Municipal building departments in one region buy their facade equipment jointly, by tender. Their crews wash schools, offices and housing from lifts and scaffolding, which close pavements and put people at height. They need a tethered quadcopter drone that washes a facade while its crew stays on the ground. Water and flight power come up from the ground. If ground power fails, the machine must fly on without a break. It must also finish short jobs where there is no supply.

Each wall is foamed first and rinsed afterwards, and the crew changes over in flight. The crews' foam heads and rinse tips have 1/4-inch pressure-washer plugs, their riser hoses have the matching couplers, and these stay in use. The drone must land with both lines coupled. Two people carry it in a van, set it up on wet paving and fly it all day in its own spray. Wearing parts must be replaceable in a municipal workshop.

| Need | Target or limit |
|---|---|
| Volume | 150 a year for four years |
| Price | €30,000 each at most |
| Water supply | 150 bar, 10 l/min |
| Payload: washing equipment, hose and cable together | 6 kg |
| Mass ready to fly, without hose and cable | 14 kg at most |
| Ground power | 3 kW |
| On-board supply, to suit the crews' chargers | 48 V nominal |
| Flight without ground power | 15 min at least |
| Width over turning rotors | 1.7 m at most |
| Height on the ground | 550 mm at most |
| Nozzle ends ahead of the rotors' sweep | 150 mm at least |
| Touchdown speed | 0.5 m/s |
| Protection | IP55 |
| Set-up, packing and change of energy store | No tools |

# The design

**What the machine has to lift and resist**

The aircraft with its battery is budgeted at 9.74 kg. With the 6 kg payload it takes off at 15.7 kg, or 154 N. I size each rotor for 78 N, so that four give 312 N, twice the weight.

Water at 0.167 kg/s leaves a 150 bar nozzle at up to 173 m/s. That is 29 N of recoil, or 27 N after nozzle losses. The aircraft holds it by leaning about 10 degrees. The lines may pull 59 N, the whole payload. For touchdown I take three times the weight, 232 N on each leg, as an estimate.

**Power up a thin cable**

At 48 V, 3 kW is 62 A. Two 10 mm² copper cores weigh 178 g/m, and 19 m of them would use up the tether's share of the payload. At 800 V the current is 3.8 A and the cores can be thin. The price is a 0.9 kg converter on board, which gives 53 V at 57 A. On wet paving it also needs a ground station that cuts off at an insulation fault, still to be specified.

The converter and the battery share one bus, so a lost cable does not interrupt the motors. An ideal diode keeps the tether from charging the pack. Four 634 mm rotors sweep 1.26 m² and need 1.1 kW of ideal power to hover. At 46 per cent overall efficiency that is 2.4 kW, or 50 A. An 18 Ah pack, four-fifths used, lasts 17 minutes. One of 20.3 Ah would last 19, but its extra 0.5 kg would come off the hose and cable. Below 16.2 Ah, electronics included, the pack would still cover an emergency landing, but not the 15 minutes.

**Rotors under the arms, lance between them**

The front hubs stand about 897 mm apart, so the rotors span 1.53 m and leave about 260 mm between them. The lance runs through that gap, 150 mm above the ground. The foam head ends about 315 mm ahead of the rotors' sweep and the rinse tip about 190 mm.

The motors hang below the arm ends, which leaves the tops free for antennas. The blades still clear the ground by more than 150 mm.

A powered nozzle mount would aim independently, but its mass would sit at the far end of the lance. I fix the lance and aim with the aircraft.

The front motors carry an estimated 58 per cent of the weight, 45 N each. That takes about 1.5 N m at 3,200 rpm, against 1.6 N m continuous and 3.1 N m peak. The motors drive directly, without gears.

**Changing from foam to rinse**

A three-way valve at the nozzles would save a hose. Valve, coupler and servo weigh about 250 g, though, and moving them 620 mm forward adds 1.5 N m of nose-heavy moment to motors that are nearly fully loaded. The valve therefore sits under the belly and two 8 mm hoses run along the lance. Friction in their 4 mm bore takes about 3 bar. At the nozzle block each hose has a coupling with a locking sleeve. Screwed ends would be 45 g lighter apiece, but the lance's front half would then come out only with a spanner.

The nozzle block is milled from 6061-T6. Its thinnest pressure wall is 2.75 mm, beside a lightening pocket: 15 MPa × 7 / 2.75 gives 38 MPa, and 47 at the bore.

**Arms that fold by hand and fly stiff**

A hinge pin alone would have to carry the arm's bending, and would wear. Here the pin only guides the fold. A threaded sleeve, M34 x 1.5, draws the arm's fitting against the root bracket, and nine turns free it. Friction inserts hold a folded arm where it is left.

The arms are 27/25 mm carbon tubes. At 78 N the tube carries 26.6 N m at the fitting's mouth, and over 512 mm³ that is 52 MPa. A 7 mm harness and a thin aerial lead pass through the hinge, with slack in the tube for the fold.

**A plate frame that takes the landing**

A load-bearing moulded body would need thick walls and a new tool for every change. I use two 1.52 mm aluminium side plates, joined by milled beams at the arm roots, a folded bulkhead and three ribs. The covers carry no landing load.

Each leg is a 25 mm carbon strut in a printed socket, released by a quarter turn. If the feet slide, 232 N acts 167 mm outside the plate. That pulls about 620 N on each lower socket screw and bends the rib's upright to about 245 MPa at the screw hole. 6061-T6 yields near 276 MPa, so the ribs are 7075-T6, 12.7 mm thick.

**Keeping water and current apart**

The washing kit hangs on two rails under the belly. A partition in its housing separates the drained plumbing room from the converter and valve electronics. The flight electronics stand in a gasketed box, out of the cooling air. Each motor controller has its own sealed room above its motor.

Both inlets lie level and point rearward, the water inlet 45 degrees to one side, with their axes more than 80 mm above the ground. Landing with both lines on is to be tried. The lines pull on an eye bolt and a metal post, not on the connectors.

**What €30,000 allows in tooling**

The contract is for 600 machines. I assume €12,000 a mould. Nine moulds, for hood, side shells, battery case parts, belly housing and the two blade hands, cost €180 a machine. They go to the large covers and to pieces that need moulded strength or repeatability. Moulding the other 26 plastic shapes would add €520 a machine, so those are printed in PA12. Printing also allows hollow pods and undercut sockets without slides.

Sheet parts are laser-cut, and the folded ones are 5052-H32. Arm and motor fittings are turned and milled. Tubes, motor sets, bearings, valve, hoses, connectors and sensors are bought.

**Building and servicing it**

The electronics box is wired on the bench and goes between the side plates with ribs and beams. The side shells, the arms, the other covers, the legs and the pressure-tested washing kit follow. Propellers, battery and nozzles come last.

In service the battery lifts out upward. The belly housing comes off with the eye bolt and four screws and carries no lead. An arm comes away with its harness plug, its aerial plug and two screws once the covers and the computer tray are off; for a rear arm the washing kit and the belly plate must come off too. A rotor's blades come off with four screws; changing its pressed bearings in a workshop has to be tried.

**Check against the brief**

- Volume: not shown; printing and assembly hours for three machines a week have to be worked out.
- Price: not costed, as it must be before release. Printing, sheet parts and bought tubes serve it.
- Water: met by ratings of 200 bar or more on inlet, valve, hoses, seals and couplers, and by the block's 47 MPa against a yield near 276; its threads are to be pressure-cycled. The crews' nozzles and riser hoses fit its 1/4-inch ends. The valve's turning torque at 150 bar is to be tested against the servo's 1.1 N m continuous and 3.2 N m stall.
- Payload: missed on the weight estimate below, which leaves hose and cable 1.4 kg short. Peak thrust is enough: 78 N takes about 2.6 N m of 3.1. Continuous running is to be tested, because the front motors work at about 95 per cent of their rating, hose couplings included. Recoil below the centre of mass adds to that: its share has to be worked out and, past the rating, weight moved back.
- Mass: the budget is 12.4 kg, but my piece-by-piece estimate is 13.8 kg. That is only 0.2 kg under the limit, without the arm clamps named below, so I count this as missed until a machine is weighed. Hose and cable then get only 1.9 kg instead of 3.3 kg, which limits the height that can be washed. With a 20.3 Ah pack they would get 1.4 kg, with the machine 0.3 kg over its limit. Frame and kit must lose another 1.4 kg, plus what the clamps add, to give the lines their 3.3 kg. Which parts can give it has to be worked out.
- Ground power: met; the converter gives 3 kW, and hover with the electronics takes about 2.5 kW. On-board supply: met, 48.2 V. The crews must be asked whether their chargers stop at its full 54.6 V.
- Flight without ground power: 17 minutes by calculation, to be flown. On the tether a full pack still drains to the converter's 53 V, which must be set higher. The pack must be replaced once it is down to 90 per cent of its capacity, the 16.2 Ah named above; one of 20.3 Ah could serve to 80.
- Width: met, 1.53 m. Height: met, 480 mm.
- Nozzle reach: met, about 190 mm at the nearer one.
- Touchdown: to be tested. I estimate 22 MPa in the nylon sockets at 0.5 m/s, against 48. At 1 m/s it could reach 45, so a hard landing has little margin.
- IP55: to be tested in spray. The fuselage is ventilated, so protection rests on the sealed units inside.
- No tools: met for legs, nozzles, battery and lance, missed for the arms, whose sleeves turn by hand but not tight enough for flight. The lance's front half pulls out once both hoses are unclipped and uncoupled by hand and the snap button is pressed. The two couplings put 90 g on the nose and about 1 per cent on the front motors' load, which their continuous test must include.

One more trade-off is the arm lock. Keeping its face fully closed in hover needs nearly 3 kN of preload, more than a hand-tight sleeve gives. Movement and wear there are to be tested. An arm working loose could bring the machine down, so a hand-worked over-centre clamp with a safety catch must replace the sleeve and hold the face shut at 78 N, with about 5 kN. Its levers and hooks, and their room beside the folding arm, have to be worked out. A trial must show that a hand can close it and that the 5 kN outlast wear.

I have not yet put the lighter parts or the arm clamps into the model that follows. Both hold up its release, and the clamps even its first flight.

design.py (build123d, millimetres) builds the pieces and their assembly, and ends with product, the parts list, where each made piece names the folder of its shop programs. Its other words: bodies: what moves as one, the first standing still; joins: how the copies of a body hold; joints: a tree, each at 0 in the pose drawn; stops: copies that meet at the end of a range; cables: drawn only; order: each copy with the way it comes from, and how far; show: about six seconds of the product at work; limbs: a latch, tab or flap that bends as part of its piece; yearly: how many are made in a year; spec: the ratings, loads, sizes and flows of such a product; drives: what moves each axis; tools: tool points with their payload; balances: it walks, flies, swims or balances. Part 1 of 6:

FILE: design.py
"""Dual-tether facade washing quadcopter: folding airframe, four hanging rotors, belly kit and a two-nozzle lance."""

import math
from functools import cache

from build123d import *


# ---- Fuselage. Its frame stands on the belly between the legs and is pitched tail-down; -y is forward.
BELLY_HEIGHT, BODY_PITCH = 223, 11
BODY = Location((0, 0, BELLY_HEIGHT), (-BODY_PITCH, 0, 0))
LEVEL = BODY.inverse()  # places what is level with the floor in the fuselage's frame
# Side view from the chin over the roof to the tail: y, z, and the depth of the bevel along the edge that starts there
PROFILE = [(-176, 0, 16), (-188, 20, 23), (-215, 189, 6), (-108, 210, 20), (171, 197.5, 16), (183, 0, 13)]
HALF_WIDTH, SIDE_LEAN, BEVEL_START, BEVEL_WIDTH, EDGE_RADIUS, LID_RADIUS = 64, 0.8, 41, 22, 12, 30
WALL, SEAM, SHELL_SPLIT = 2, 0.3, 42
STRIP_HALF = SHELL_SPLIT - SEAM / 2  # of the hood's tongue, the chin, the belly and the tail between the side shells
ROOF_HEIGHT, HOOD_FOOT_Z, HOOD_SEAM_Z, HOOD_SEAM = 450, 24, 75, 0.7  # the battery, for all its play, never bears on the hood
# Nose, roof and their bevels are one moulding, the hood. It ends on the flat sides, behind the intakes and above the ducts
HOOD_RIM = [(-168, HOOD_SEAM_Z), (-184.5, 175.5), (-139, 184.5), (-40, 184.5)]
HOOD_PULL, HOOD_DRAFT, HOOD_GATE, HOOD_TAB = 40, 0.6, (14, 1.5), (12, 1.8)  # it leaves its mould, and the fuselage, forward and so steeply up; a tab for each side screw
LID_SEAM = [(-92, 224), (-8, 140), (60, 168), (200, 168), (200, 240), (-92, 240)]
LID_TONGUE = [(-41, -76), (-32, -95), (32, -95), (41, -76)]
DUCT, DUCT_BASE, DUCT_HEIGHT = [(-138, 181), (-102, 101), (-20, 142), (-60, 182)], 61, 7
LOUVRES, LOUVRE_PITCH = 7, 8
BAY_WINDOWS = [[(138, 104), (102, 103), (50, 76), (51, 68), (138, 68)], [(138, 62), (52, 62), (54, 35), (137, 35)]]
INTAKE_STATIONS, INTAKE_LENGTH, INTAKE_WIDTH = (81, 125), 40, 10  # up the nose from its lower corner
ARM_OPENINGS = [(-172, 45, 14.5, 17), (156.5, 142, 14, 16)]  # centre and half axes
SHELL_SCREWS, HOOD_SCREWS = [(107, 116), (62, 96), (-93, 97), (-133, 79)], [(-158, 92), (-175, 165)]
HOOD_SCREW_BOSS, INTAKE_FRAME, INTAKE_FRAME_DEPTH = (12, 2, 9), 2.5, 0.7
SIDE_LAMP, SIDE_RADAR = (-157, 167), (-110, 50)
FISHEYES = [((55, -163, 440), (3, -3, 1)), ((54, -58, 441), (3, 2, 3))]  # level frame: place and line of sight
BEZEL_D, FISHEYE_D = 17, 13
LIDAR_Y, LIDAR_DOME_D, LIDAR_BOSS_HEIGHT, LIDAR_EARS, LIDAR_EAR_HEIGHT = -124, 44, 9, (72, 36), 437
LIDAR_EAR_T, LIDAR_POST, DOME_HEIGHT, NOSE_RADAR_Z, TAIL_RADAR_Z = 3, 4.4, 458, 125, 88
PILOT_HEIGHT, PILOT_INSET, DRAIN_YS = 435, 2.5, (-164, -75)
LIDAR_NOTCH, LIDAR_NOTCH_AT = (8, 3.5, 0.7), (21, LIDAR_Y - 24, 455)
CHIN_PANEL, CHIN_DIMPLES, TAIL_SEAM_Z = (66, 13), [(-26, 3), (26, 3), (0, -3)], 124
CHIN_END, TAIL_START, FOOT_SCREW_X, FOOT_LAP = -138, 150, 28, 10
DOWN_SENSOR_Y, DOWN_LENS_PITCH, COMPASS_Z = 165, 44, 40  # in the tail, where the sensor sees the ground behind the kit
TRUSS_SCREW_X, TRUSS_SCREW_Z, TRUSS_SEAT_Y, BEAM_SPOT_Y = 26, 35.5, -194.5, -176
TAIL_SCREW_X, TAIL_SEAT_Y = 7, 156
TAIL_COVER, TAIL_BUMPER, TAIL_RELIEF, TAIL_DIMPLE_X, RADAR_DIMPLES = (80, 38, 145), (80, 16, 22), 1.5, 27, (40, 44)  # width, height and middle of each raised panel

# ---- Chassis
SHEET, EDGE_BREAK, CHASSIS_X, CLINCH_HOLES = 1.52, 0.3, 55, {3: 4.2, 4: 5.4}
PLATE_X = CHASSIS_X + SHEET
SIDE_OUTLINE = [(-151, 13), (150, 13), (150, 114), (140, 122), (140, 162), (-110, 162), (-150, 174), (-183, 174), (-166, 84), (-151, 76)]
SIDE_WINDOWS = [[(-166, 158), (-156, 103), (-98, 106), (-98, 152), (-140, 160)], [(-128, 30), (-92, 30), (-92, 69), (-128, 69)],
                [(-60, 66), (38, 66), (38, 84), (-20, 148), (-60, 148)], [(52, 106), (92, 125), (104, 125), (104, 146), (9, 146)],
                [(138, 104), (102, 103), (50, 76), (54, 35), (100, 35), (100, 58), (138, 58)]]
RIB_YS, RIB_T, RIB_TOP, RIB_SCREW_Z, RIB_CABLE_X, RIB_CABLE_Z, RAIL_SCREW_X = (-36, 24, 110), 12.7, 55, 35, 19, 10, 33
HARNESS_SLOT, RIB_FILLET, BUSH_PRESS = (21, 11), 2.5, 0.06  # the slot passes a rear arm's plug
LEG_SCREW_ZS = (22, 48)
LEG_SCREWS = [(y, z) for y in RIB_YS[:2] for z in LEG_SCREW_ZS]
FRONT_BEAM_Z, FRONT_BEAM_SCREWS = (30, 71), [(-141, 37), (-141, 64)]
REAR_BEAM_Z, REAR_BEAM_SCREWS, REAR_BEAM_Y = (126, 158), [(129, 132), (129, 152)], (121, 152)
BEAM_HALF, BEAM_BORE_END, BEAM_CORNER, BEAM_POCKET_FLOOR = 16, -95, 6.5, 8
BEAM_HOLE, NOSE_HOLE, SPOT_D = (12.5, 15), (8, 10.5), 8  # depths of thread and of drill
DOWEL_D, DOWEL_BORE, DOWEL_LENGTH, DOWEL_SEAT = 7, 5.2, 5, 3.6  # a hollow dowel round each beam screw takes the shear
DOWEL_SLOT = (8, 7.2)  # the upper dowel of each pair stands in a slot of the side plate
BULKHEAD_Y, BULKHEAD_Z, BULKHEAD_FLANGE, BULKHEAD_SCREWS, BULKHEAD_BEND = -70, (29, 174), 18, [(-81, 42), (-81, 146)], 1.6
# The avionics box is a sleeve between bulkhead and computer tray, with a gasket at each end and a sump for the sockets; sizes inside
BOX_HALF, BOX_Z, BOX_WALL, BOX_RIM, BOX_GASKET_T, BOX_GASKET_GAP = 48.6, (33, 170), 1.6, 3, 1.5, 1
SUMP_HALF, SUMP_BACK, SUMP_FLOOR, SHELF_T, VENT_Z = 41, -84, 3.6, 3, 117  # outside
SHELF_NECK, SHELF_ROOT, SHELF_RIM, BOX_FRONT_T = 14, 10, 1.2, 2
TRAY_NOTCH, BOX_BAR = (25, 58.5), 6  # half width and top: the tray leaves the front arms' sockets in the box's own wall, which a bar braces
ARM_PLUG, SOCKET_DEPTH, SOCKET_FLANGE, PLUG_LENGTH, PLUG_NOSE, FRONT_SOCKET = (16, 8.5), 8, 1.5, 12, 6, (13, 52)
KIT_SOCKET_D, PORT_SOCKET_D, SOCKET_NOSE, PLUG_BEAD = 12, 8, 10, (0.4, 1.2)  # a bead on each plug latches in its socket
LEAD_SEAL, LEAD_SEALS, BATTERY_SEAL = (24, 9), [(29, 69), (-29, 69), (0, 163)], (16, 8)
STACK_X, STACK_ZS, STACK_GAPS, BOARD_T = 42, (42, 84, 150), (8, 20, 15), 1.6
POWER_BOARD, FLIGHT_BOARD = (96, 120), (96, 78)
POWER_Y = BULKHEAD_Y - STACK_GAPS[0]
FLIGHT_Y = POWER_Y - BOARD_T - STACK_GAPS[1]
TRAY_Y = FLIGHT_Y - BOARD_T - STACK_GAPS[2]
POWER_Z, FLIGHT_Z = (STACK_ZS[0] + STACK_ZS[2]) / 2, (STACK_ZS[1] + STACK_ZS[2]) / 2
COMPUTER, COMPUTER_HOLES, FAN_SIZE, FAN_HOLES, MODULE_PITCH = (60, 60, 24), 48, (50, 10), 40, 22
FEED_X, FEED_Y, PORT_SOCKET_Y, GROMMET_HOLE, SIGNAL_LANE_X = 31, -104, -107, 9, 25  # ways for cables
HARNESS_D, CORE_D, TAIL_D, PHASE_D, DATA_D, LEAD_D, COAX_D, BEND_RATIO = 7, 5.5, 3.6, 1.9, 2.4, 1.6, 1.4, 3.2
# Where the leads meet the boards: across and up the fuselage, or along a board's edge
BATTERY_PAD, POWER_PAD_Z, FRONT_PAD_Z, OUTLET_PITCH, POWER_LINK, PLUG_HEIGHT = (4.8, 70), 46, 56, 7.2, (-20, 69), 2.2
SIGNAL_PLUGS, PORT_PLUG, SENSE_PLUG, PACK_PLUG = [(32, 68), (-32, 68), (41, 68), (-41, 68)], (32, 79), (-32, 79), (-22, 80)
INERTIAL_AT, INERTIAL_SIZE, INERTIAL_PLUG = (33, 8), (22, 22, 9), (13, 8)
LOWER_PLUGS = {"right radar": -30, "sense link": -19, "power board": -6, "nose radar": 6, "tail radar": 18, "left radar": 30}
UPPER_PLUGS = {"right lamp": -24, "computer": -8, "receiver": 8, "left lamp": 24}
ESC_FEED_X, ESC_PHASE_X, ESC_LAMP_PADS, VALVE_PLUGS = 1.5, 20, (-9, 10), {"port": (-3, 13), "servo": (-8, -15)}

# ---- Battery
TUB_Y, TUB_WIDTH, TUB_Z, TUB_WALL, TUB_DRAFT, TUB_CORNER, TUB_LIP = (-62, 110), 98, (18, 183), 2, 0.7, 7, (1, 1.5)
SKIRT_HEIGHT = 30  # from the tub's rim up into the lid's back
TUB_GUIDE, TUB_LEAD_IN = (108, 50, 5), (8, 16)  # it runs down between the guides and the horns of two ribs, and brings the socket onto the pins
GUIDE_Z, GUIDE_TIP, GUIDE_PLAY, GUIDE_SCREW_ZS = 158, 14, 0.25, (61, 154)
# The handle is a bail that forms the lid's shoulders and tail: half width, end and corner of the lid's back inside it, and the ledge under it
HANDLE_HALF, HANDLE_GRIP_Y, HANDLE_CORNER, HANDLE_LEDGE_Z, HANDLE_GAP = 41, 152, 10, 187.3, 0.4
HANDLE_Y, HANDLE_EYE_R, HANDLE_SWING = 0, 8, 105
HANDLE_PIN, HANDLE_PIN_X, HANDLE_SCOOP = (3, 18), 30.5, (34, 3)
HANDLE_PIN_WALL, TUB_PORT_Z, TUB_GROMMET_HOLE, BREATHER_HOLE = 1.4, 177, 5, 4  # the welded case is closed but for a sealed lead and a breather
CONTACT_Y, CONTACT_SIZE, CONTACT_SCREW_X, CONTACT_PIN_X, PACK_SOCKET = -50, (28, 12), 9, 11, (30, 9)
GAUGE_Y, GAUGE_BUTTON_X, GAUGE_LAMP_XS, GAUGE_LEAD_X = 135, -20, (0, 9, 18, 27), 20
LATCH_TURN, LATCH_BUTTON_Y, LATCH_RECESS, LATCH_RECESS_Z, BATTERY_LIFT = 4.8, 171.5, (38, 13, 3), 147.5, 200
LATCH_WIDTH, LATCH_Y, LATCH_T, LATCH_BARB, LATCH_ROOT_Z, LATCH_BUTTON_Z = 30, 116, 3, 2, 122, (170, 177)

# ---- Arms. An arm's frame has x along the tube, from the face of the root bracket's head.
FRONT_ROOT, FRONT_SWEEP, FRONT_DIP, FRONT_LENGTH, FRONT_ROLL = (96, -187.5, 36.5), -21, 11.6, 384, 5
REAR_ROOT, REAR_SWEEP, REAR_DIP, REAR_LENGTH, REAR_ROLL = (102, 185, 142), 30.4, 0, 321, -3
FRONT_DROOP, REAR_DROOP = 7.5, 5.5
ARM_D, ARM_BORE, GLUE_GAP, HARNESS_BORE = 27, 25, 0.2, 16
HEAD, HEAD_LENGTH, NOSE_LENGTH, NOSE_RELIEF, NOSE_BORE, NOSE_BORE_END, HEAD_CHAMFER = 34, 34, 13, 3, 22, -42, 5
NECK_D, NECK_END, SHANK_D, SHANK_END, SHANK_SCREW_XS = 27, -63, 24, -88, (-70, -81)
SHANK_PLAY, SHANK_SINK = 0.02, 9  # the two countersunk screws clock the shank and draw it against its socket
PIN_X, PIN_Y, PIN_D, PIN_LENGTH, EYE_R, TONGUE_T, TONGUE_Y = -11, 16, 5, 16.5, 6, 14, 8
FOLD_ANGLES, HEEL_ANGLE, STOW_ANGLE = (115.3, 123.4), 127, 55  # a front and a rear arm lie against the shell; the tongue would go further
BUSH_D, BUSH_LENGTH = 8, 9.9  # pin and bush are a torque insert, one in each ear
FORK_GAP, KNUCKLE_END = TONGUE_T + 2.2, -22
SHOULDER_SCREWS, SHOULDER_MOUTH, SHOULDER_SEAT, SHOULDER_DIMPLE = [(-28, -9), (-28, 9), (-21, 0)], 40, 20.5, (-29, -6)
SHOULDER_SEATS = [(*at, 1) for at in SHOULDER_SCREWS] + [(*at, -1) for at in SHOULDER_SCREWS[:2]]  # three screws from above, two from below
# The sleeve is a union nut, M34 x 1.5: it draws the fitting's collar onto the bracket's nose, so that the pin carries no flight load
LOCK_THREAD, LOCK_PITCH, LOCK_CORE, LOCK_TRAVEL = 34, 1.5, 32.4, 13.5
FITTING_D, FITTING_COLLAR_D, FITTING_END, SOCKET_FLOOR, FITTING_BLANK_D, FITTING_BORE, PIN_PRESS = 30, 32.2, 43, 17, 48, 15, 0.03
SLEEVE_D, SLEEVE_START, SLEEVE_END, SLEEVE_THREAD_END = 40, 0.5, 43, 14
DRAG_RING_X, DRAG_RING_CORD, DRAG_GROOVE = 20.5, 1.5, (2, 1.2)  # an O-ring that keeps the sleeve from shaking loose
STOP_D, STOP_X = 33, 37.5  # a ring on the fitting's end guides the sleeve's tail and stops it when unlocked
CLOCK_PIN, CLOCK_PIN_X, KEY_WIDTH, KEY_LENGTH = (2, 6), 39.5, 3, 4  # a pin in the fitting and a key in the pod set the motor's roll
BUNG_X, BUNG_LENGTH, BUNG_COAX_Z, TUBE_DRAIN_X = -27, 8, 6.3, -35  # a bung keeps the tube's water from the pod
SLEEVE_RIBS, RIB_START, RIB_HEIGHT, RIB_RUN_OUT, RIB_VALLEY = 6, 8, 1, 9.525, 14  # the grip: a valley has a floor of so many degrees
LOCK_DOT, SLEEVE_DOT_X = (3.5, 0.5), 4.5  # a sunk dot shows that a lock is shut
POD_D, POD_TOP, POD_COVER, POD_SKIRT, POD_MOUTH, POD_SOCKET_END, POD_BARREL_D = 79, -24, 2.5, 7, -46, -6, 33
FRONT_POST_X, FRONT_POST_TOP, REAR_POST_X, REAR_POST_D, REAR_POST_TOP, CAP_HEIGHT = 24, 70, 16, 46, 28, 52
FRONT_POST_SEAM, FRONT_POST_D, FRONT_POST_BORE = 19, (26, 22.4), 18
POD_CLAMP_X, POD_CLAMP_Z, POD_CLAMP_WIDTH, POD_LAMP_Z, POD_LAMP = -39.5, -18, 13, -8, (28, 12)
POD_RIB_T, POD_RIBS = 1.6, [(-3.9, 9, -21), (0, 14, -14.5), (3.9, 9, -21)]  # on the clamp: place along it, and the lower corner
RADIO_X, RADIO_LENGTH, RADIO_SCREWS, RADIO_SEAT, RADIO_CEILING, RADIO_WAY_X = -85, 74, (44, 33), -3, 22, 25

# ---- Motor. Its frame lies on the top of the base
BASE_D, BASE_T, BASE_SCREWS, BASE_TUBE_D, BASE_END, PHASE_HOLE_X, PHASE_YS = 74, 4, (36, 54), 26, -19.5, 30.5, (-3.5, 2.9, 9.3)
PHASE_HOLE, PHASE_SQUEEZE = 4.5, 0.4
BASE_VENT_R, BASE_VENT_D, BASE_VENT_ANGLES = 25.5, 10, (76, 104, 256, 284)
SHAFT_D, BEARING_D, BEARING_W, UPPER_BEARING_Z, PRELOAD_GAP = 8, 19, 6, -8.5, 1
STATOR_D, STATOR_TOP, STATOR_STACK, STATOR_SLOTS, MAGNET_BORE, MAGNET_POLES = 65, -7.5, 12, 24, 66, 28
BELL_D, BELL_BORE, BELL_RIM, BELL_BOTTOM, BELL_FLOOR, BELL_HUB_D = 78, 75, -5.3, -26.5, 1.8, 25
BELL_LEDGE_D, BELL_SHOULDER_D, BELL_GROOVE, BASE_COLLAR_D, BASE_LAND_D = 72, 11, (1.1, 0.4), 30, 16
BELL_VENT_R, BELL_VENT_D, PILOT_SPIGOT_D, HUB_SCREW_R = 24.5, 16, 12, 9.5
CIRCLIP_GROOVE, CIRCLIP_T, SHAFT_TOP, JOURNAL_PRESS, SHAFT_PRESS = 7.6, 0.8, -0.4, 0.006, 0.03  # the journal is ground to k5
ESC, ESC_X, ESC_HOLES, PAD_T = (50, 26), 1.5, [(-22, 0), (22, -10)], 0.5
ESC_TOP = PAD_T + BOARD_T
ESC_ROOM, POD_GASKET, POD_GASKET_SEAT = (-24.5, 13.7, 34.4), (2.4, 1), 0.7  # the controller's room: back, half width, radius; its gasket: width, thickness
CAN_D, CAN_X, CAN_LIFT, CAN_LEG_Y = 12.5, (8, 28), 4.5, 5.8
LIMITER_D, LIMITER_FLANGE = 4.5, (7, 0.5)

# ---- Propeller, 25 x 10 inch
HUB_T, PIVOT_R, PIVOT_D, WASHER_T, BLADE_EYE_D, BLADE_EYE_T, BRIDGE_WIDTH = 2.5, 22, 8, 0.5, 26, 6.5, 9
BLADE_LEAD, BLADE_LAG, BLADE_STOW = 109.1, 110.9, 80  # a blade meets the hub's bridge so far ahead and behind
PIVOT_SPIGOT = (6, 1.3)  # it stands in the hub plate, which so takes half of the blade's pull
BLADE_BOSS_D, BLADE_RIM_T = 16.6, 4.6  # the eye has its full thickness only round the post
PIVOT_LENGTH, SPRING_PINCH = BLADE_EYE_T + 2 * WASHER_T, 0.2
# radius, leading edge ahead of the pivot, chord, thickness, pitch angle, camber, height of the leading edge
BLADE_ROWS = [(25, 10.5, 21, 4.4, 0, 0, 0), (33, 12, 24, 4.4, 0, 0, 0), (44, 14.5, 28, 4.4, 6, 0.2, 0.4), (60, 19, 37, 4.3, 15, 1, 1.6),
              (82, 22, 45, 4.2, 20, 1.6, 5), (120, 23, 48, 3.8, 18, 2, 9), (170, 22, 46, 3.2, 13.5, 1.8, 12.5), (220, 19, 41, 2.7, 10.5, 1.6, 16),
              (262, 15, 34, 2.2, 9, 1.3, 19), (290, 10, 27, 1.9, 8, 1, 20.5), (305, 4, 21, 1.7, 7.5, 0.7, 18), (317, -5, 12, 1.4, 7, 0.3, 12)]
BLADE_SHARES, BLADE_SWELL = (0, 0.1, 0.3, 0.55, 0.8, 1), (0, 0.7, 1, 0.82, 0.42, 0)  # thickness along the chord
ROTOR_ANGLES, ROTOR_HANDS = (57, 128, 121, 51), (1, -1, -1, 1)  # 1: anticlockwise seen from above
BLADE_SETS = (0, 0, 2, -2, 0, 1, -5, 6)

# ---- Legs
SKID_X, LEG_Y, SKID_SHIFT, SKID_TOE, SKID_D, SKID_LENGTH = 223.5, -6, 8, 4.2, 22, 336
CAP_D, CAP_LENGTH, CAP_FLOOR, CAP_GROOVE, LEG_D, LEG_SPLAY = 27, 21, 3, 6, 25, 34.5
LEG_FOOT, LEG_COLLAR, LEG_TOP, COLLAR_LENGTH, SPIGOT_D, SPIGOT_END = 13, 246, 266, 30, 30, 228  # along the strut from the skid's axis
COLLAR_D, COLLAR_NECK_D, COLLAR_RING_D, COLLAR_TURN = 34.5, 30.5, 32, 90
# The twist lock is a bayonet: the strut's cross pin passes two gates in the collar's lip into slots of the spigot, and a quarter turn shuts the lip under it.
# Two studs keep the collar on the spigot and end its turn, and an O-ring keeps it where it is left
LEG_PIN, LEG_PIN_Z, COLLAR_GATE, COLLAR_RING_Z, COLLAR_STUD, COLLAR_STUD_Z, STUD_GROOVE = (3, 28), 229, (28.6, 4), 235, (2, 3), 241.5, (2.2, 1.1)
# Keys on the socket's floor stand in notches of the strut's end: they set the toe and take the leg's twist, and the pin lies free in its slots
LEG_KEYS, LEG_KEY, LEG_KEY_LEAD_IN, LEG_KEY_PLAY, LEG_PIN_PLAY = 6, (4, 6, 2), 1, 0.3, 1  # a key's width, its length, and how far it stands in from the strut's outside
LEG_PLATE, LEG_PLATE_X = (-44, 32, 14, 56), 68
# The socket's flange reaches through the shell to the side plate, and its screws clamp steel limiters: sleeve, flange and its thickness
LEG_LIP, LEG_WINDOW_GAP, LEG_LIMITER = 2.5, 0.3, (6, 11, 1)

# ---- Payload mount, in the level frame
DAMPER_X, DAMPER_YS, DAMPER_TOP, DAMPER_GAP, RING_T, RING_D, RING_BORE = 52.5, (-257, -125), 224, 14, 3, 19, 8
PORT_Y, PORT_Z, PORT_D, HANGER_T = -188, 226, 30, 3

# ---- Washing kit. Its frame lies on the lance's axis, between the legs
LANCE_HEIGHT, LANCE_D, LANCE_BORE, LANCE_START, LANCE_JOINT = 150, 25, 22, -154, -466
DECK_Z, DECK_T, HOUSING_Y, HOUSING_WIDTH, HOUSING_CORNER, HOUSING_FLOOR, HOUSING_WALL = 32, 2.66, (-222, 80), 142, 30, -50, 2
HOUSING_BEVEL, HOUSING_EDGE, HOUSING_DRAFT = 20, 10, 2
PARTITION_Y, PARTITION_NOTCH = -92, 17  # all plumbing lies ahead of the partition, in a drained room, and all electrics behind it, each sealed
POST_X, POST_YS, POST_AF = 52, (-196, -22), 7
HOUSING_SLOT_YS, HOUSING_DRAIN, OUTLET_SLOT, OUTLET_SLOT_Z, SIDE_OUTLET_Y = (16, 46), (0, -170, 4), (5, 30), -22, 4
INLET_DROP, INLET_REACH, WATER_AIM = 52, 12, 45  # both tethers leave level and rearward, so that the aircraft lands with them coupled
RAIL_WEB_X, RAIL_FOOT_X, RAIL_HEAD_X, RAIL_FOOT_Y, RAIL_HEAD_Y, RAIL_BEND, RAIL_LOW = 41, 62, 21, (-206, 44), (-50, 38), 2.7, 12
SADDLE_YS, SADDLE_WIDTH, SADDLE_T, SADDLE_GAP, SADDLE_CAP, SADDLE_SCREW_X, SADDLE_TOP_X = (-218, -164), 66, 15, 1, 21, 28.5, 20
HOSE_D, HOSE_BORE, HOSE_X, OUTLET_X, HOSE_THREAD = 8, 4, 18.5, 24, 10  # hose ends M10 x 1
HOSE_COUPLING = (18, 24)  # the locking sleeve at the block, which a hand releases: diameter and length
CLIP_YS, CLIP_LENGTH = (-340, -639), 16
JOINER_Y, JOINER_D, JOINER_SCREW_Y, JOINER_SCREW_ANGLE, CATCH_Y, CATCH_D, CATCH_DISH = (-531, -409), 31, -458, 58, -479, 8, 13
BLOCK_Y, BLOCK_WIDTH, BLOCK_T, BLOCK_BOSS_D, BLOCK_SOCKET, BLOCK_NOSE, BLOCK_CHAMFER = (-791, -741), 88, 24, 33, 36, (25, 1.5), 0.8
HOSE_PORT, COUPLER_PORT, WATER_WAY, SADDLE_HOLE, POST_HOLE = (10, 13), (12, 16), 6, (11, 14), (15, 19)  # depths of thread and of drill
COUPLER_THREAD, COUPLER_LENGTH, COUPLER_BORE, COUPLER_DEPTH = 14, 27, 11.8, 17  # 1/4 inch pressure washer coupling on M14 x 1.5
SEAL_T, SEAL_LIP, SEAL_SIZES = 1.5, 0.22, {10: (10.7, 12.6, 16), 14: (14.7, 17.3, 22)}  # bonded seals: lip's bore, ring's bore, outside
VALVE_Y, VALVE_SIZE, VALVE_SCREW_X, STEM_D, BALL_D = -121, (58, 30, 32), 8, 6, 16
STEM_END, COUPLING_Y, COUPLING_SCREW_Y, SERVO_Y = VALVE_Y + 25, (VALVE_Y + 18, VALVE_Y + 31), VALVE_Y + 21.5, VALVE_Y + 43
COUPLING_D, SET_SCREW_LENGTH = 15, 5
STEM_FLAT, SPLINE_D, SERVO_EAR_T, VALVE_TURN = 2.5, 5.9, 2.5, 90
SERVO_HOLES, SERVO_BRACKET_SCREWS = [(x, y) for x in (-34.85, 14.65) for y in (-5, 5)], [(x, SERVO_Y + 12) for x in (-20, 8)]
VALVE_BOARD, VALVE_BOARD_AT, VALVE_BOARD_HOLES = (30, 48), (48, -56), [(0, -20), (0, 20)]
# The valve board lies in a case that seals against the deck: its inside, floor and bosses, an ear at each end, and where its leads enter
CASE, CASE_FLOOR, CASE_BOSS, CASE_EAR, CASE_EAR_T, CASE_SEAL_AT = (32, 50), 1, 5, (-10, 30.5), 3, (-46, 23)
CONVERTER, CONVERTER_Y, CONVERTER_HOLES, CONVERTER_FINS, CONVERTER_SOCKET_Z, EARTH_STUD = (120, 74, 69), 31, (56, 50), 29, 10, (-18, -46)
TETHER_POST_Y, TETHER_POST_D, DECK_LEAD_HOLE, KIT_LEAD_D, GLAND_X, GLAND_Y, GLAND_HEIGHT = -17, 12, (14, -34), 3, 14, 6, 5
# The power inlet hangs from the deck on a bracket, and the housing comes off over it
POWER_INLET, INLET_HOLE, INLET_SHELL, INLET_OPENING, TETHER_LEAD_D = (-38, -54), 20.3, 22, (28, 42), 5
INLET_WEB_X, INLET_HEAD_X, INLET_FOOT_X, INLET_FOOT_Z, INLET_BRACKET_WIDTH = -60, -29, -23, -47, 30
INLET_SCREWS = [(-36, POWER_INLET[1] + y) for y in (-8, 8)]
DECK_WINDOW, RAIL_WINDOW, SADDLE_POCKET, BLOCK_POCKET = (42, 46, 39), [(-84, 47), (-46, 69), (24, 56), (24, 47)], (28, 10, 12, 22), (7.5, 42, 21, 37.5)  # they save weight
# The wall ranger hangs in a hood under the first hose clip, half a metre behind the nozzles, and looks past the spray
RANGER, RANGER_AT, RANGER_YAW, RANGER_LENS_Z, RANGER_HOOD, RANGER_WALL = (22, 18, 12), (0, CLIP_YS[0] + 4, -18.5), 25, -7.5, 16, 1.2
WATER_BAR, TERMINAL_T, TERMINAL_BARREL = 150, 0.75, 3.3


# ==== Frames and small helpers
UP, DOWN = (Align.CENTER, Align.CENTER, Align.MIN), (Align.CENTER, Align.CENTER, Align.MAX)
X, Y, Z = Vector(1, 0, 0), Vector(0, 1, 0), Vector(0, 0, 1)
SIDES = (1, -1)
KIT = Pos(0, 0, LANCE_HEIGHT)


def sin(degrees):
    return math.sin(math.radians(degrees))


def cos(degrees):
    return math.cos(math.radians(degrees))


def tan(degrees):
    return math.tan(math.radians(degrees))


def point(frame, *at):
    return (frame * Pos(*at)).position


def heading(frame, way):
    return point(frame, way) - frame.position


def aim(at, way, across=None):
    """A place whose z axis points along way."""
    return Plane(origin=Vector(at), x_dir=across, z_dir=Vector(way)).location


def plane_in(frame, plane):
    return Plane(frame * plane.location)


def grid(width, height):
    return [(a * width / 2, b * height / 2) for a in SIDES for b in SIDES]


def both_sides(half):
    """A closed outline from its right half."""
    return half + [(-x, y) for x, y in reversed(half) if x]


def boss(at, way, d, length, d_end=None, mode=Mode.ADD):
    """A round boss at a place, or at each of a list of places."""
    with Locations(*[aim(place, way) for place in (at if isinstance(at, list) else [at])]):
        if d_end:
            Cone(d / 2, d_end / 2, length, align=UP, mode=mode)
        else:
            Cylinder(d / 2, length, align=UP, mode=mode)


def bore(at, way, d, depth, d_end=None):
    boss(at, way, d, depth, d_end, Mode.SUBTRACT)


def tapped(at, way, d, pitch, thread, drilled):
    bore(at, way, d, thread)
    bore(at, way, d - pitch, drilled)


def drill(holes, depth, way=Z):
    """Holes (x, y, d) that start at z = 0."""
    for size in sorted({d for _, _, d in holes}):
        bore([(x, y, 0) for x, y, d in holes if d == size], way, size, depth)


def block(xs, ys, zs, mode=Mode.ADD):
    with Locations((sum(xs) / 2, sum(ys) / 2, sum(zs) / 2)):
        Box(abs(xs[1] - xs[0]), abs(ys[1] - ys[0]), abs(zs[1] - zs[0]), mode=mode)


def outline(points, radius=0, grow=0):
    with BuildSketch() as shape:
        turn = sum(a[0] * b[1] - a[1] * b[0] for a, b in zip(points, points[1:] + points[:1]))
        Polygon(*(points if turn > 0 else points[::-1]), align=None)
        if grow:
            offset(amount=grow, kind=Kind.INTERSECTION)
        if radius:
            fillet(shape.vertices(), radius)
    return shape.sketch


def rounded(width, height, radius, at=(0, 0)):
    with BuildSketch() as shape:
        with Locations(at):
            RectangleRounded(width, height, radius)
    return shape.sketch


def oval(length, width, at=(0, 0), turn=0):
    with BuildSketch() as shape:
        with Locations(at):
            SlotOverall(length, width, rotation=turn)
    return shape.sketch


def prism(plane, sketch, length, taper=0):
    with BuildPart() as solid:
        extrude(plane * sketch, amount=length, dir=plane.z_dir, taper=taper)
    return solid.part


def turned(profile, axis=Axis.Z):
    """A solid of revolution from (radius, station) points."""
    plane = Plane(origin=axis.position, x_dir=Y if axis.direction.X else X, z_dir=(Y if axis.direction.X else X).cross(axis.direction))
    with BuildPart() as solid:
        revolve(plane * outline(profile), axis)
    return solid.part


def tube(d, hole, length, start=0):
    with BuildPart() as solid:
        boss((0, 0, start), Z, d, length)
        bore((0, 0, start), Z, hole, length)
    return solid.part


def strut(a, b, width, depth):
    a, b = Vector(a), Vector(b)
    way = (b - a).normalized()
    across = Z.cross(way) if abs(way.Z) < 0.99 else X
    return prism(Plane(origin=a, x_dir=across, z_dir=way), rounded(width, depth, 1.5), (b - a).length)


def side_x(z):
    return HALF_WIDTH - z * tan(SIDE_LEAN)


def facet(k):
    """Start, direction and outward normal of an edge of the side view."""
    a, b = (Vector(0, *PROFILE[i % len(PROFILE)][:2]) for i in (k, k + 1))
    way = (b - a).normalized()
    return a, way, X.cross(way)


def bevel(k, side):
    start, _, out = facet(k)
    return Plane(start + X * side * BEVEL_START, z_dir=out * BEVEL_WIDTH + X * side * PROFILE[k][2])


def on_facet(k, x, inset=0, **known):
    """A place on that face of the fuselage, at a given y or z, with its z axis outward."""
    start, way, out = facet(k)
    run = (known["y"] - start.Y) / way.Y if "y" in known else (known["z"] - start.Z) / way.Z
    return aim(start + way * run + X * x - out * inset, out, X)


def arm_frame(front, side):
    """In the fuselage's frame."""
    (x, y, z), sweep, dip = (FRONT_ROOT, FRONT_SWEEP, FRONT_DIP) if front else (REAR_ROOT, REAR_SWEEP, REAR_DIP)
    return Pos(side * x, y, z) * Rot(Z=sweep if side > 0 else 180 - sweep) * Rot(Y=dip)


def hinge_frame(front, side):
    """The arm's frame, turned over where needed so that the knuckle lies at +y."""
    return arm_frame(front, side) * Rot(X=0 if (side > 0) == front else 180)


def tube_end_frame(front, side):
    """Where the motor's axis crosses the tube, rolled about the tube for yaw control."""
    arm = BODY * arm_frame(front, side)
    way = heading(arm, X)
    length, roll = (FRONT_LENGTH, FRONT_ROLL) if front else (REAR_LENGTH, REAR_ROLL)
    return aim(point(arm, length, 0, 0), Z - way * way.Z, way) * Rot(X=side * roll)


def beam_point(front, x, y):
    """A point of the left hinge's frame, seen from above."""
    at = point(hinge_frame(front, 1), x, y, 0)
    return at.X, at.Y


CHIN, NOSE, BACK, TAIL = 0, 1, 3, 4  # faces of the side view
HOOD = aim(on_facet(NOSE, 0, z=HOOD_FOOT_Z).position, (0, -cos(HOOD_PULL), sin(HOOD_PULL)), X)  # on its lower edge; z runs along the pull
HOOD_EDGE = plane_in(HOOD * Rot(X=4), Plane.ZX)  # the seam with the chin
ARMS = [(front, side) for front in (True, False) for side in SIDES]
HINGES = [BODY * hinge_frame(*arm) for arm in ARMS]
TUBE_ENDS = [tube_end_frame(*arm) for arm in ARMS]
PODS = [end * Rot(Y=-(FRONT_DROOP if front else REAR_DROOP)) for end, (front, _) in zip(TUBE_ENDS, ARMS)]
MOTORS = [pod * Pos(0, 0, POD_TOP - POD_COVER) for pod in PODS]
ROTORS = [motor * Rot(Z=angle - math.degrees(math.atan2(heading(motor, X).Y, heading(motor, X).X))) for motor, angle in zip(MOTORS, ROTOR_ANGLES)]
HUBS = [rotor * Pos(0, 0, BELL_BOTTOM) for rotor in ROTORS]
PIVOTS = [hub * Rot(Z=turn) * Pos(PIVOT_R, 0, -HUB_T - PIVOT_LENGTH / 2) for hub in HUBS for turn in (0, 180)]
LEGS = [aim((side * SKID_X, LEG_Y, CAP_D / 2), (-side * sin(LEG_SPLAY), 0, cos(LEG_SPLAY)), Y * side) for side in SIDES]
SKIDS = [aim((side * SKID_X, LEG_Y, CAP_D / 2), (-side * sin(SKID_TOE), cos(SKID_TOE), 0), Z) * Pos(0, 0, SKID_SHIFT) for side in SIDES]
DAMPERS = [(side * DAMPER_X, y) for y in DAMPER_YS for side in SIDES]


def fisheye_frame(k, side):
    (x, y, z), (u, v, w) = FISHEYES[k]
    return LEVEL * aim((side * x, y, z), (side * u, v, w))


def side_frame(side, y, z, inset=0):
    """A place on the fuselage's flat side, with its z axis outward."""
    out = Vector(side * cos(SIDE_LEAN), 0, sin(SIDE_LEAN))
    return aim(Vector(side * side_x(z), y, z) - out * inset, out, Y)


def intake_frame(side):
    """Inside the nose's bevel, behind the middle of the intake windows; x runs up the nose."""
    start, way, out = facet(NOSE)
    slope = PROFILE[NOSE][2] / BEVEL_WIDTH
    normal = (out + X * side * slope).normalized()
    depth = PROFILE[NOSE][2] / 2 - 1
    middle = start + way * (sum(INTAKE_STATIONS) / 2) - out * depth + X * side * (BEVEL_START + depth / slope)
    return aim(middle - normal * WALL, normal, way)


def stack_frame(y, z):
    """A board of the avionics stack: its parts face forward."""
    return aim((0, y, z), -Y, X)


def shell_seat(z):
    return side_x(z) - 0.6


# ==== Fuselage shells
@cache
def skin(inset=0.0):
    """The fuselage's outer form: the side view, bevelled along each edge, with all edges rounded."""
    with BuildPart() as form:
        Box(200, 600, 600)
        for k in range(len(PROFILE)):
            start, _, out = facet(k)
            split(bisect_by=Plane(start, z_dir=out).offset(-EDGE_RADIUS), keep=Keep.BOTTOM)
            for side in SIDES:
                split(bisect_by=bevel(k, side).offset(-EDGE_RADIUS), keep=Keep.BOTTOM)
        for side in SIDES:
            split(bisect_by=Plane(side_frame(side, 0, 0, EDGE_RADIUS)), keep=Keep.BOTTOM)
        offset(amount=EDGE_RADIUS - inset, kind=Kind.ARC)
    return form.part


@cache
def hull():
    with BuildPart() as shell:
        add(skin())
        add(skin(WALL), mode=Mode.SUBTRACT)
    return shell.part


def hood_room(gap=0.0):
    """The hood's share of the side view, where it has the full width."""
    return outline([(-240, HOOD_SEAM_Z), *HOOD_RIM, (HOOD_RIM[-1][0], 240), (-240, 240)], 4, gap)


def lid_room(gap=0.0):
    with BuildPart() as room:
        add(prism(Plane.YZ.offset(-100), outline(LID_SEAM, grow=gap), 200))
        add(prism(Plane.XY.offset(200), outline(LID_TONGUE + [(41, -60), (-41, -60)], grow=gap), 40, taper=-3))
    return room.part


def duct(inset=0.0):
    """The raised air duct on the side, which fades toward the battery."""
    with BuildPart() as form:
        add(prism(Plane.YZ.offset(DUCT_BASE - inset), outline(DUCT, 9), DUCT_HEIGHT, taper=45))
        split(bisect_by=Plane((DUCT_BASE + DUCT_HEIGHT - inset, -90, 150), z_dir=(1, 0.07, -0.02)), keep=Keep.BOTTOM)
    return form.part


@cache
def side_form(inset=0.0):
    with BuildPart() as form:
        add(skin(inset))
        add(duct(inset))
        if not inset:
            foot, height, head = HOOD_SCREW_BOSS
            boss([(side_x(z) - 0.5, y, z) for y, z in HOOD_SCREWS], X, foot, height + 0.5, head)
    return form.part


def leg_flange(inset=0.0):
    """The leg socket's flange, seen from the side."""
    y0, y1, z0, z1 = LEG_PLATE
    return rounded(y1 - y0 - 2 * inset, z1 - z0 - 2 * inset, 8 - inset, ((y0 + y1) / 2, (z0 + z1) / 2))


def side_bosses():
    """Spacers that stand the shell off the side plate, or off the hood's tabs."""
    with BuildPart() as bosses:
        for screws, x in ((SHELL_SCREWS, PLATE_X), (HOOD_SCREWS, PLATE_X + HOOD_TAB[1])):
            for y, z in screws:
                boss((x, y, z), X, 7.4, side_x(z) - x - 1.2, 7.8)
    return bosses.part


def side_screw_holes():
    with BuildPart() as holes:
        boss([(CHASSIS_X, y, z) for y, z in SHELL_SCREWS + HOOD_SCREWS], X, 3.3, 14, 3.6)
        boss([(shell_seat(z), y, z) for y, z in SHELL_SCREWS + HOOD_SCREWS], X, 6.4, 3, 6.6)
    return list(holes.part.solids())


@cache
def side_openings():
    """All that the outer half of the mould forms through the wall, with its draft."""
    inner = Plane.YZ.offset(SHELL_SPLIT - 2)
    edge = (Vector(*DUCT[1]) - Vector(*DUCT[0])).normalized()
    across = Vector(-edge.Y, edge.X)
    shapes = [prism(inner, room, 32, taper=-1) for room in (outline(LID_SEAM, grow=SEAM / 2), hood_room(0.1))]
    shapes += [prism(Plane.YZ.offset(58), outline(window, 2.5, grow=-0.6), 8, taper=-12) for window in BAY_WINDOWS]
    shapes.append(prism(Plane.YZ.offset(58), leg_flange(LEG_LIP - LEG_WINDOW_GAP), 8, taper=-1))
    for k in range(LOUVRES):
        at = Vector(*DUCT[0]) + edge * (17 + k * LOUVRE_PITCH) + across * 4.2
        shapes.append(prism(Plane((59, at.X, at.Y), x_dir=(0, edge.X, edge.Y), z_dir=X), rounded(5.6, 3.8, 1), 12, taper=-1))
    for y, z, long, high in ARM_OPENINGS:
        with BuildPart() as opening:
            for x, grow in ((SHELL_SPLIT + 1, 0), (70, 0.5)):
                with BuildSketch(Plane.YZ.offset(x)):
                    with Locations((y, z)):
                        Ellipse(long + grow, high + grow)
            loft()
        shapes.append(opening.part)
    with BuildPart() as lamp_hole:
        boss((58, *SIDE_LAMP), X, 7.1, 8, 7.3)
    return shapes + [lamp_hole.part]


@cache
def make_left_shell():
    with BuildPart() as shell:
        add(side_form())
        add(side_form(WALL), mode=Mode.SUBTRACT)
        split(bisect_by=Plane.YZ.offset(SHELL_SPLIT + SEAM / 2))
        add(side_bosses())
        for cut in side_openings() + side_screw_holes():
            add(cut, mode=Mode.SUBTRACT)
    return shell.part


def make_right_shell():
    with BuildPart() as shell:
        add(mirror(make_left_shell(), Plane.YZ, mode=Mode.PRIVATE))
    return shell.part


@cache
def middle_strip():
    with BuildPart() as strip:
        add(hull())
        block((-STRIP_HALF, STRIP_HALF), (-300, 300), (-10, 300), Mode.INTERSECT)
    return strip.part


def pilot_frame():
    """In the level frame."""
    return aim((BODY * on_facet(NOSE, 0, PILOT_INSET, z=point(LEVEL, 0, -175, PILOT_HEIGHT).Z)).position, -Y, X)


def lidar_boss(inset=0.0):
    with BuildPart() as form:
        with BuildSketch(Plane.XY.offset(ROOF_HEIGHT - 1 - 2 * inset)):
            with Locations((0, LIDAR_Y + 2)):
                RectangleRounded(74 - 5 * inset, 88 - 5 * inset, 20)
        with BuildSketch(Plane.XY.offset(ROOF_HEIGHT + LIDAR_BOSS_HEIGHT - inset)):
            with Locations((0, LIDAR_Y)):
                RectangleRounded(50, 54, 19)
        loft()
    return form.part


@cache
def hood_form():
    """The outside, with the lidar's boss, its notches and the two drain grooves."""
    (length, width, depth), (x, y, z) = LIDAR_NOTCH, LIDAR_NOTCH_AT
    with BuildPart() as notches:
        add([prism(Plane(point(LEVEL, side * x, y, z), x_dir=X, z_dir=heading(HOOD, Z)).offset(-4), oval(length, width, turn=side * 40), 8, taper=-3) for side in SIDES])
        add(LEVEL * Pos(0, 0, -depth) * lidar_boss(), mode=Mode.SUBTRACT)
    with BuildPart() as form:
        add(skin())
        add([LEVEL * prism(Plane.XY.offset(ROOF_HEIGHT - 0.8), rounded(48, 0.6, 0.25, (0, y)), 1.2, taper=-42) for y in DRAIN_YS], mode=Mode.SUBTRACT)
        add(LEVEL * lidar_boss())
        add(notches.part, mode=Mode.SUBTRACT)
    return form.part


def dome_opening():
    top = ROOF_HEIGHT + LIDAR_BOSS_HEIGHT
    with BuildPart() as opening:
        boss(point(LEVEL, 0, LIDAR_Y, top - WALL), heading(LEVEL, Z), LIDAR_DOME_D + 0.5, WALL + 1, LIDAR_DOME_D + 0.5 + 2 * (WALL + 1) * tan(42))
    return opening.part


@cache
def intake_windows(side):
    """Two in one sunk frame; a slide forms them."""
    (start, way, out), (low, high) = facet(NOSE), INTAKE_STATIONS
    intake = Plane(start - out * (6 + INTAKE_WIDTH / 2) + X * side * (SHELL_SPLIT + 1), x_dir=way, z_dir=X * side)
    with BuildPart() as windows:
        add(prism(intake, rounded(high - low + INTAKE_LENGTH + 2 * INTAKE_FRAME, INTAKE_WIDTH + 2 * INTAKE_FRAME, 3, ((low + high) / 2, 0)), 60, taper=-1))
        add(Pos(-side * INTAKE_FRAME_DEPTH, 0, 0) * skin(), mode=Mode.SUBTRACT)
        add([prism(intake, rounded(INTAKE_LENGTH, INTAKE_WIDTH, 2, (station, 0)), 30, taper=-1) for station in INTAKE_STATIONS])
    return windows.part


def hood_tabs():
    """They lie on the side plates, under the shells' front screws."""
    (width, thickness), pull = HOOD_TAB, heading(HOOD, Z)
    blade = rounded(thickness - 24 * tan(HOOD_DRAFT), width, 0.6)
    with BuildPart() as tabs:
        add([prism(Plane(Vector(PLATE_X + thickness / 2, y, z), x_dir=X, z_dir=pull).offset(-5), blade, 45, taper=-HOOD_DRAFT) for y, z in HOOD_SCREWS])
        add(skin(WALL / 2), mode=Mode.INTERSECT)
        mirror(about=Plane.YZ)
    return tabs.part


LIDAR_EAR_PLACES = [(x, LIDAR_Y + y, LIDAR_EAR_HEIGHT) for x, y in grid(*LIDAR_EARS)]


def lidar_posts():
    """Each leans forward, so that it leaves the mould with the hood."""
    rise = 16
    reach = rise / tan(HOOD_PULL + BODY_PITCH - 3)
    with BuildPart() as posts:
        for x, y, z in LIDAR_EAR_PLACES:
            for height, grow, lean in ((0, 0, 0), (rise, 0.4, reach)):
                with BuildSketch(Plane.XY.offset(z + height)):
                    with Locations((x, y - lean / 2)):
                        Rectangle(LIDAR_POST + grow, LIDAR_POST + lean)
            loft()
        add(BODY * skin(WALL / 2), mode=Mode.INTERSECT)
    return LEVEL * posts.part

def hood_share():
    """The full width down to the shoulders, and a tongue between them."""
    with BuildPart() as share:
        add(prism(Plane.YZ.offset(-100), hood_room(-SEAM / 2), 200))
        block((-STRIP_HALF, STRIP_HALF), (-240, HOOD_RIM[0][0] - 10), (0, HOOD_SEAM_Z + 5))
        split(bisect_by=HOOD_EDGE)
        add(lid_room(HOOD_SEAM - SEAM / 2), mode=Mode.SUBTRACT)
    return share.part


def hood_moulding():
    """In the fuselage's frame, as it leaves the mould."""
    with BuildPart() as hood:
        add(hood_form())
        add([skin(WALL), LEVEL * lidar_boss(WALL)], mode=Mode.SUBTRACT)
        add(hood_share(), mode=Mode.INTERSECT)
        add([dome_opening(), *map(intake_windows, SIDES)], mode=Mode.SUBTRACT)
        add([hood_tabs(), lidar_posts()])
    return hood.part


def hood_holes():
    """Start, direction, diameter and depth of what is drilled: for the cameras, the side and truss screws and the lidar's screws."""
    eyes = [fisheye_frame(k, side) for side in SIDES for k in range(len(FISHEYES))]
    return ([(point(eye, 0, 0, 8), heading(eye, -Z), BEZEL_D, 22) for eye in eyes]
            + [(point(LEVEL * pilot_frame(), 0, 0, 5), heading(LEVEL, Y), FISHEYE_D + 0.1, 14)]
            + [(Vector(side * HALF_WIDTH, y, z), -X * side, 3.5, 10) for side in SIDES for y, z in HOOD_SCREWS]
            + [(Vector(side * TRUSS_SCREW_X, TRUSS_SEAT_Y, TRUSS_SCREW_Z), Y, 4.5, 9) for side in SIDES]
            + [(point(LEVEL, *at), heading(LEVEL, Z), 1.8, 8) for at in LIDAR_EAR_PLACES])


def make_hood():
    with BuildPart() as hood:
        add(HOOD.inverse() * hood_moulding())
        block((-HOOD_GATE[0] / 2, HOOD_GATE[0] / 2), (0, 1), (-HOOD_GATE[1], 0))  # a flat where the gate is cut off
        for at, way, d, depth in hood_holes():
            bore(point(HOOD.inverse(), at), heading(HOOD.inverse(), way), d, depth)
    return hood.part


def foot_lip(y, way):
    """A lip that laps the belly plate and takes two screws from below."""
    with BuildPart() as lip:
        block((-34, 34), (y - way * 5, y + way * (FOOT_LAP + 5)), (SHEET, SHEET + 2.5))
        for side in SIDES:
            boss((side * FOOT_SCREW_X, y + way * FOOT_LAP, SHEET), Z, 7.5, 11)
            bore((side * FOOT_SCREW_X, y + way * FOOT_LAP, SHEET), Z, 2.3, 11)
    return lip.part


def make_chin():
    seats = [(side * TRUSS_SCREW_X, BEAM_SPOT_Y, TRUSS_SCREW_Z) for side in SIDES]
    with BuildPart() as spacers:  # between the front beam and the hood, round the truss's screws
        boss(seats, -Y, 7.6, 20)
        add(skin(WALL), mode=Mode.INTERSECT)
    with BuildPart() as chin:
        add(middle_strip())
        split(bisect_by=Plane.XY.offset(HOOD_FOOT_Z), keep=Keep.BOTTOM)
        for gap, width in ((SEAM, 100), (3 * SEAM, HOOD_GATE[0] + 3)):  # the seam, and room for what is left of the hood's gate
            add(prism(HOOD_EDGE.offset(-gap), rounded(24, width, 1), 10), mode=Mode.SUBTRACT)
        split(bisect_by=Plane.XZ.offset(SEAM - CHIN_END))
        add([foot_lip(CHIN_END, 1), spacers.part])
        for x, y, z in seats:
            block((x - 3, x + 3), (y - 7, y - 4), (13, z))
        bore(seats, -Y, 4.4, 20)
        panel = on_facet(CHIN, 0, z=PROFILE[NOSE][1] / 2 + 2)
        add(prism(Plane(panel).offset(-0.5), rounded(*CHIN_PANEL, 2), 1.3))
        bore([point(panel, x, y, 0) for x, y in CHIN_DIMPLES], heading(panel, Z), 4.5, 1)
    return chin.part


def make_tail_panel():
    panel = Plane(on_facet(TAIL, 0, 1, z=TAIL_RADAR_Z))
    with BuildPart() as tail:
        add(middle_strip())
        split(bisect_by=Plane.XZ.offset(-TAIL_START - SEAM), keep=Keep.BOTTOM)
        add(lid_room(SEAM / 2), mode=Mode.SUBTRACT)
        add(foot_lip(TAIL_START, -1))
        add(prism(panel, rounded(54, 58, 5), 2.2, taper=30))  # radar window
        bore([panel.from_local_coords((x, y, 1.5)) for x, y in grid(*RADAR_DIMPLES)], panel.z_dir, 3, 1)
        add([prism(Plane(on_facet(TAIL, 0, 0.5, z=z)), rounded(width, height, 5), TAIL_RELIEF + 0.5, taper=35) for width, height, z in (TAIL_COVER, TAIL_BUMPER)])
        cover = Plane(on_facet(TAIL, 0, 1 - TAIL_RELIEF, z=TAIL_COVER[2]))
        bore([cover.from_local_coords((side * TAIL_DIMPLE_X, 0, 0)) for side in SIDES], cover.z_dir, 4, 2)
        add([prism(Plane(on_facet(TAIL, side * 22, 1 - TAIL_RELIEF, z=TAIL_COVER[2] + 13)), oval(16, 2.5), 2) for side in SIDES], mode=Mode.SUBTRACT)
        with BuildSketch(panel.offset(-3)):
            with GridLocations(66, 6, 2, 7):
                RectangleRounded(8, 3, 1)
        extrude(amount=6, mode=Mode.SUBTRACT)
        add(prism(Plane(on_facet(TAIL, 0, 0.6, z=TAIL_SEAM_Z)), rounded(2 * SHELL_SPLIT + 2, 1, 0.4), 1), mode=Mode.SUBTRACT)
        bore([(k * DOWN_LENS_PITCH / 2, DOWN_SENSOR_Y, -1) for k in (-1, 0, 1)], Z, 10.6, 5)
        feet = [Vector(side * TAIL_SCREW_X, REAR_BEAM_Y[1], REAR_ROOT[2]) for side in SIDES]
        boss(feet, Y, 11, 21.5)
        bore(feet, Y, 3.4, 25)
        bore([(at.X, TAIL_SEAT_Y, at.Z) for at in feet], Y, 6.6, 25)
    return tail.part


@cache
def make_camera_bezel():
    r, hole = BEZEL_D / 2 - 0.1, FISHEYE_D / 2 + 0.1
    with BuildPart() as bezel:
        add(turned([(hole, -9), (r, -9), (r, 3), (hole, 3)]))
        fillet(bezel.edges().group_by(Axis.Z)[-1].sort_by(SortBy.RADIUS)[-1], 1.3)
    return bezel.part


def shoulder(front):
    """The fairing over a root bracket, in the frame of the arm at +x."""
    knuckle, flare, rise = (1, 8, 7) if front else (-1, 0, 3)
    half, room = SHOULDER_MOUTH / 2, HEAD / 2 + 0.2
    head = [(room - HEAD_CHAMFER + 0.1, -room), (room, HEAD_CHAMFER - 0.1 - room), (room, room)]
    into_arm = arm_frame(front, 1).inverse()

    def section(x, inset):
        t = -x / 80
        near, far = half + flare * t - inset, half + 11 * t - inset
        with BuildSketch(Plane.YZ.offset(x)) as shape:
            with Locations((knuckle * (far - near) / 2, 0)):
                Rectangle(near + far, 2 * (half + rise * t - inset))
            fillet([v for v in shape.vertices() if v.X * knuckle < 0], 13 - inset)
            fillet([v for v in shape.vertices() if v.X * knuckle > far - 1], 6.5 - inset)
        return shape.sketch

    with BuildPart() as fairing:
        loft([section(-0.4, 0), section(-80, 0)])
        loft([section(-HEAD_LENGTH - 0.5, 2), section(-81, 2)], mode=Mode.SUBTRACT)
        add(prism(Plane.YZ.offset(1), outline([(knuckle * y, z) for z, y in both_sides(head)]), -HEAD_LENGTH - 2), mode=Mode.SUBTRACT)
        block((KNUCKLE_END - 0.3, 1), (0, knuckle * 30), (-room, room), Mode.SUBTRACT)
        add(into_arm * skin(-0.15), mode=Mode.SUBTRACT)
        split(bisect_by=plane_in(into_arm, Plane.YZ.offset(SHELL_SPLIT + SEAM)))
        bore((PIN_X, knuckle * PIN_Y, 19), Z, 6, 5)
        for x, y, up in SHOULDER_SEATS:
            boss((x, y, up * HEAD / 2), Z * up, 6, 1)
            bore((x, y, 0), Z * up, 3.4, 30)
            bore((x, y, up * SHOULDER_SEAT), Z * up, 6.2, 8)
        if not front:
            bore((SHOULDER_DIMPLE[0], knuckle * (half + 1), SHOULDER_DIMPLE[1]), Y * knuckle, 5, 8)
    return fairing.part


@cache
def make_front_left_shoulder():
    return shoulder(True)


@cache
def make_rear_left_shoulder():
    return shoulder(False)


def make_front_right_shoulder():
    with BuildPart() as fairing:
        add(mirror(make_front_left_shoulder(), Plane.XZ, mode=Mode.PRIVATE))
    return fairing.part


def make_rear_right_shoulder():
    with BuildPart() as fairing:
        add(mirror(make_rear_left_shoulder(), Plane.XZ, mode=Mode.PRIVATE))
    return fairing.part


# ==== Battery
def tub_rim(inset=0.0):
    with BuildSketch() as rim:
        add(tub_sections(inset))
    return rim.sketch


def tub_sections(inset):
    return [rounded(width - 2 * inset, length - 2 * inset, corner - inset, (0, y))
            for width, length, corner, y in ((TUB_WIDTH, TUB_Y[1] - TUB_Y[0], TUB_CORNER, sum(TUB_Y) / 2), (*TUB_GUIDE, sum(RIB_YS[:2]) / 2))]


def tub_form(inset=0.0):
    (along, up), middle = TUB_LEAD_IN, sum(RIB_YS[:2]) / 2
    with BuildPart() as form:
        for section, guide in zip(tub_sections(inset), (False, True)):
            with BuildPart():
                extrude(Plane.XY.offset(TUB_Z[1]) * section, amount=TUB_Z[1] - TUB_Z[0] - inset, dir=-Z, taper=TUB_DRAFT)
                fillet(edges().group_by(Axis.Z)[0], 2.6 - inset)
                for side in SIDES * guide:
                    toe = (0, middle + side * (TUB_GUIDE[1] / 2 - tub_taper(TUB_Z[0]) - along), TUB_Z[0])
                    split(bisect_by=Plane(toe, z_dir=(0, side * up, -along)).offset(-inset), keep=Keep.BOTTOM)
    return form.part


def tub_taper(z):
    return (TUB_Z[1] - z) * tan(TUB_DRAFT)
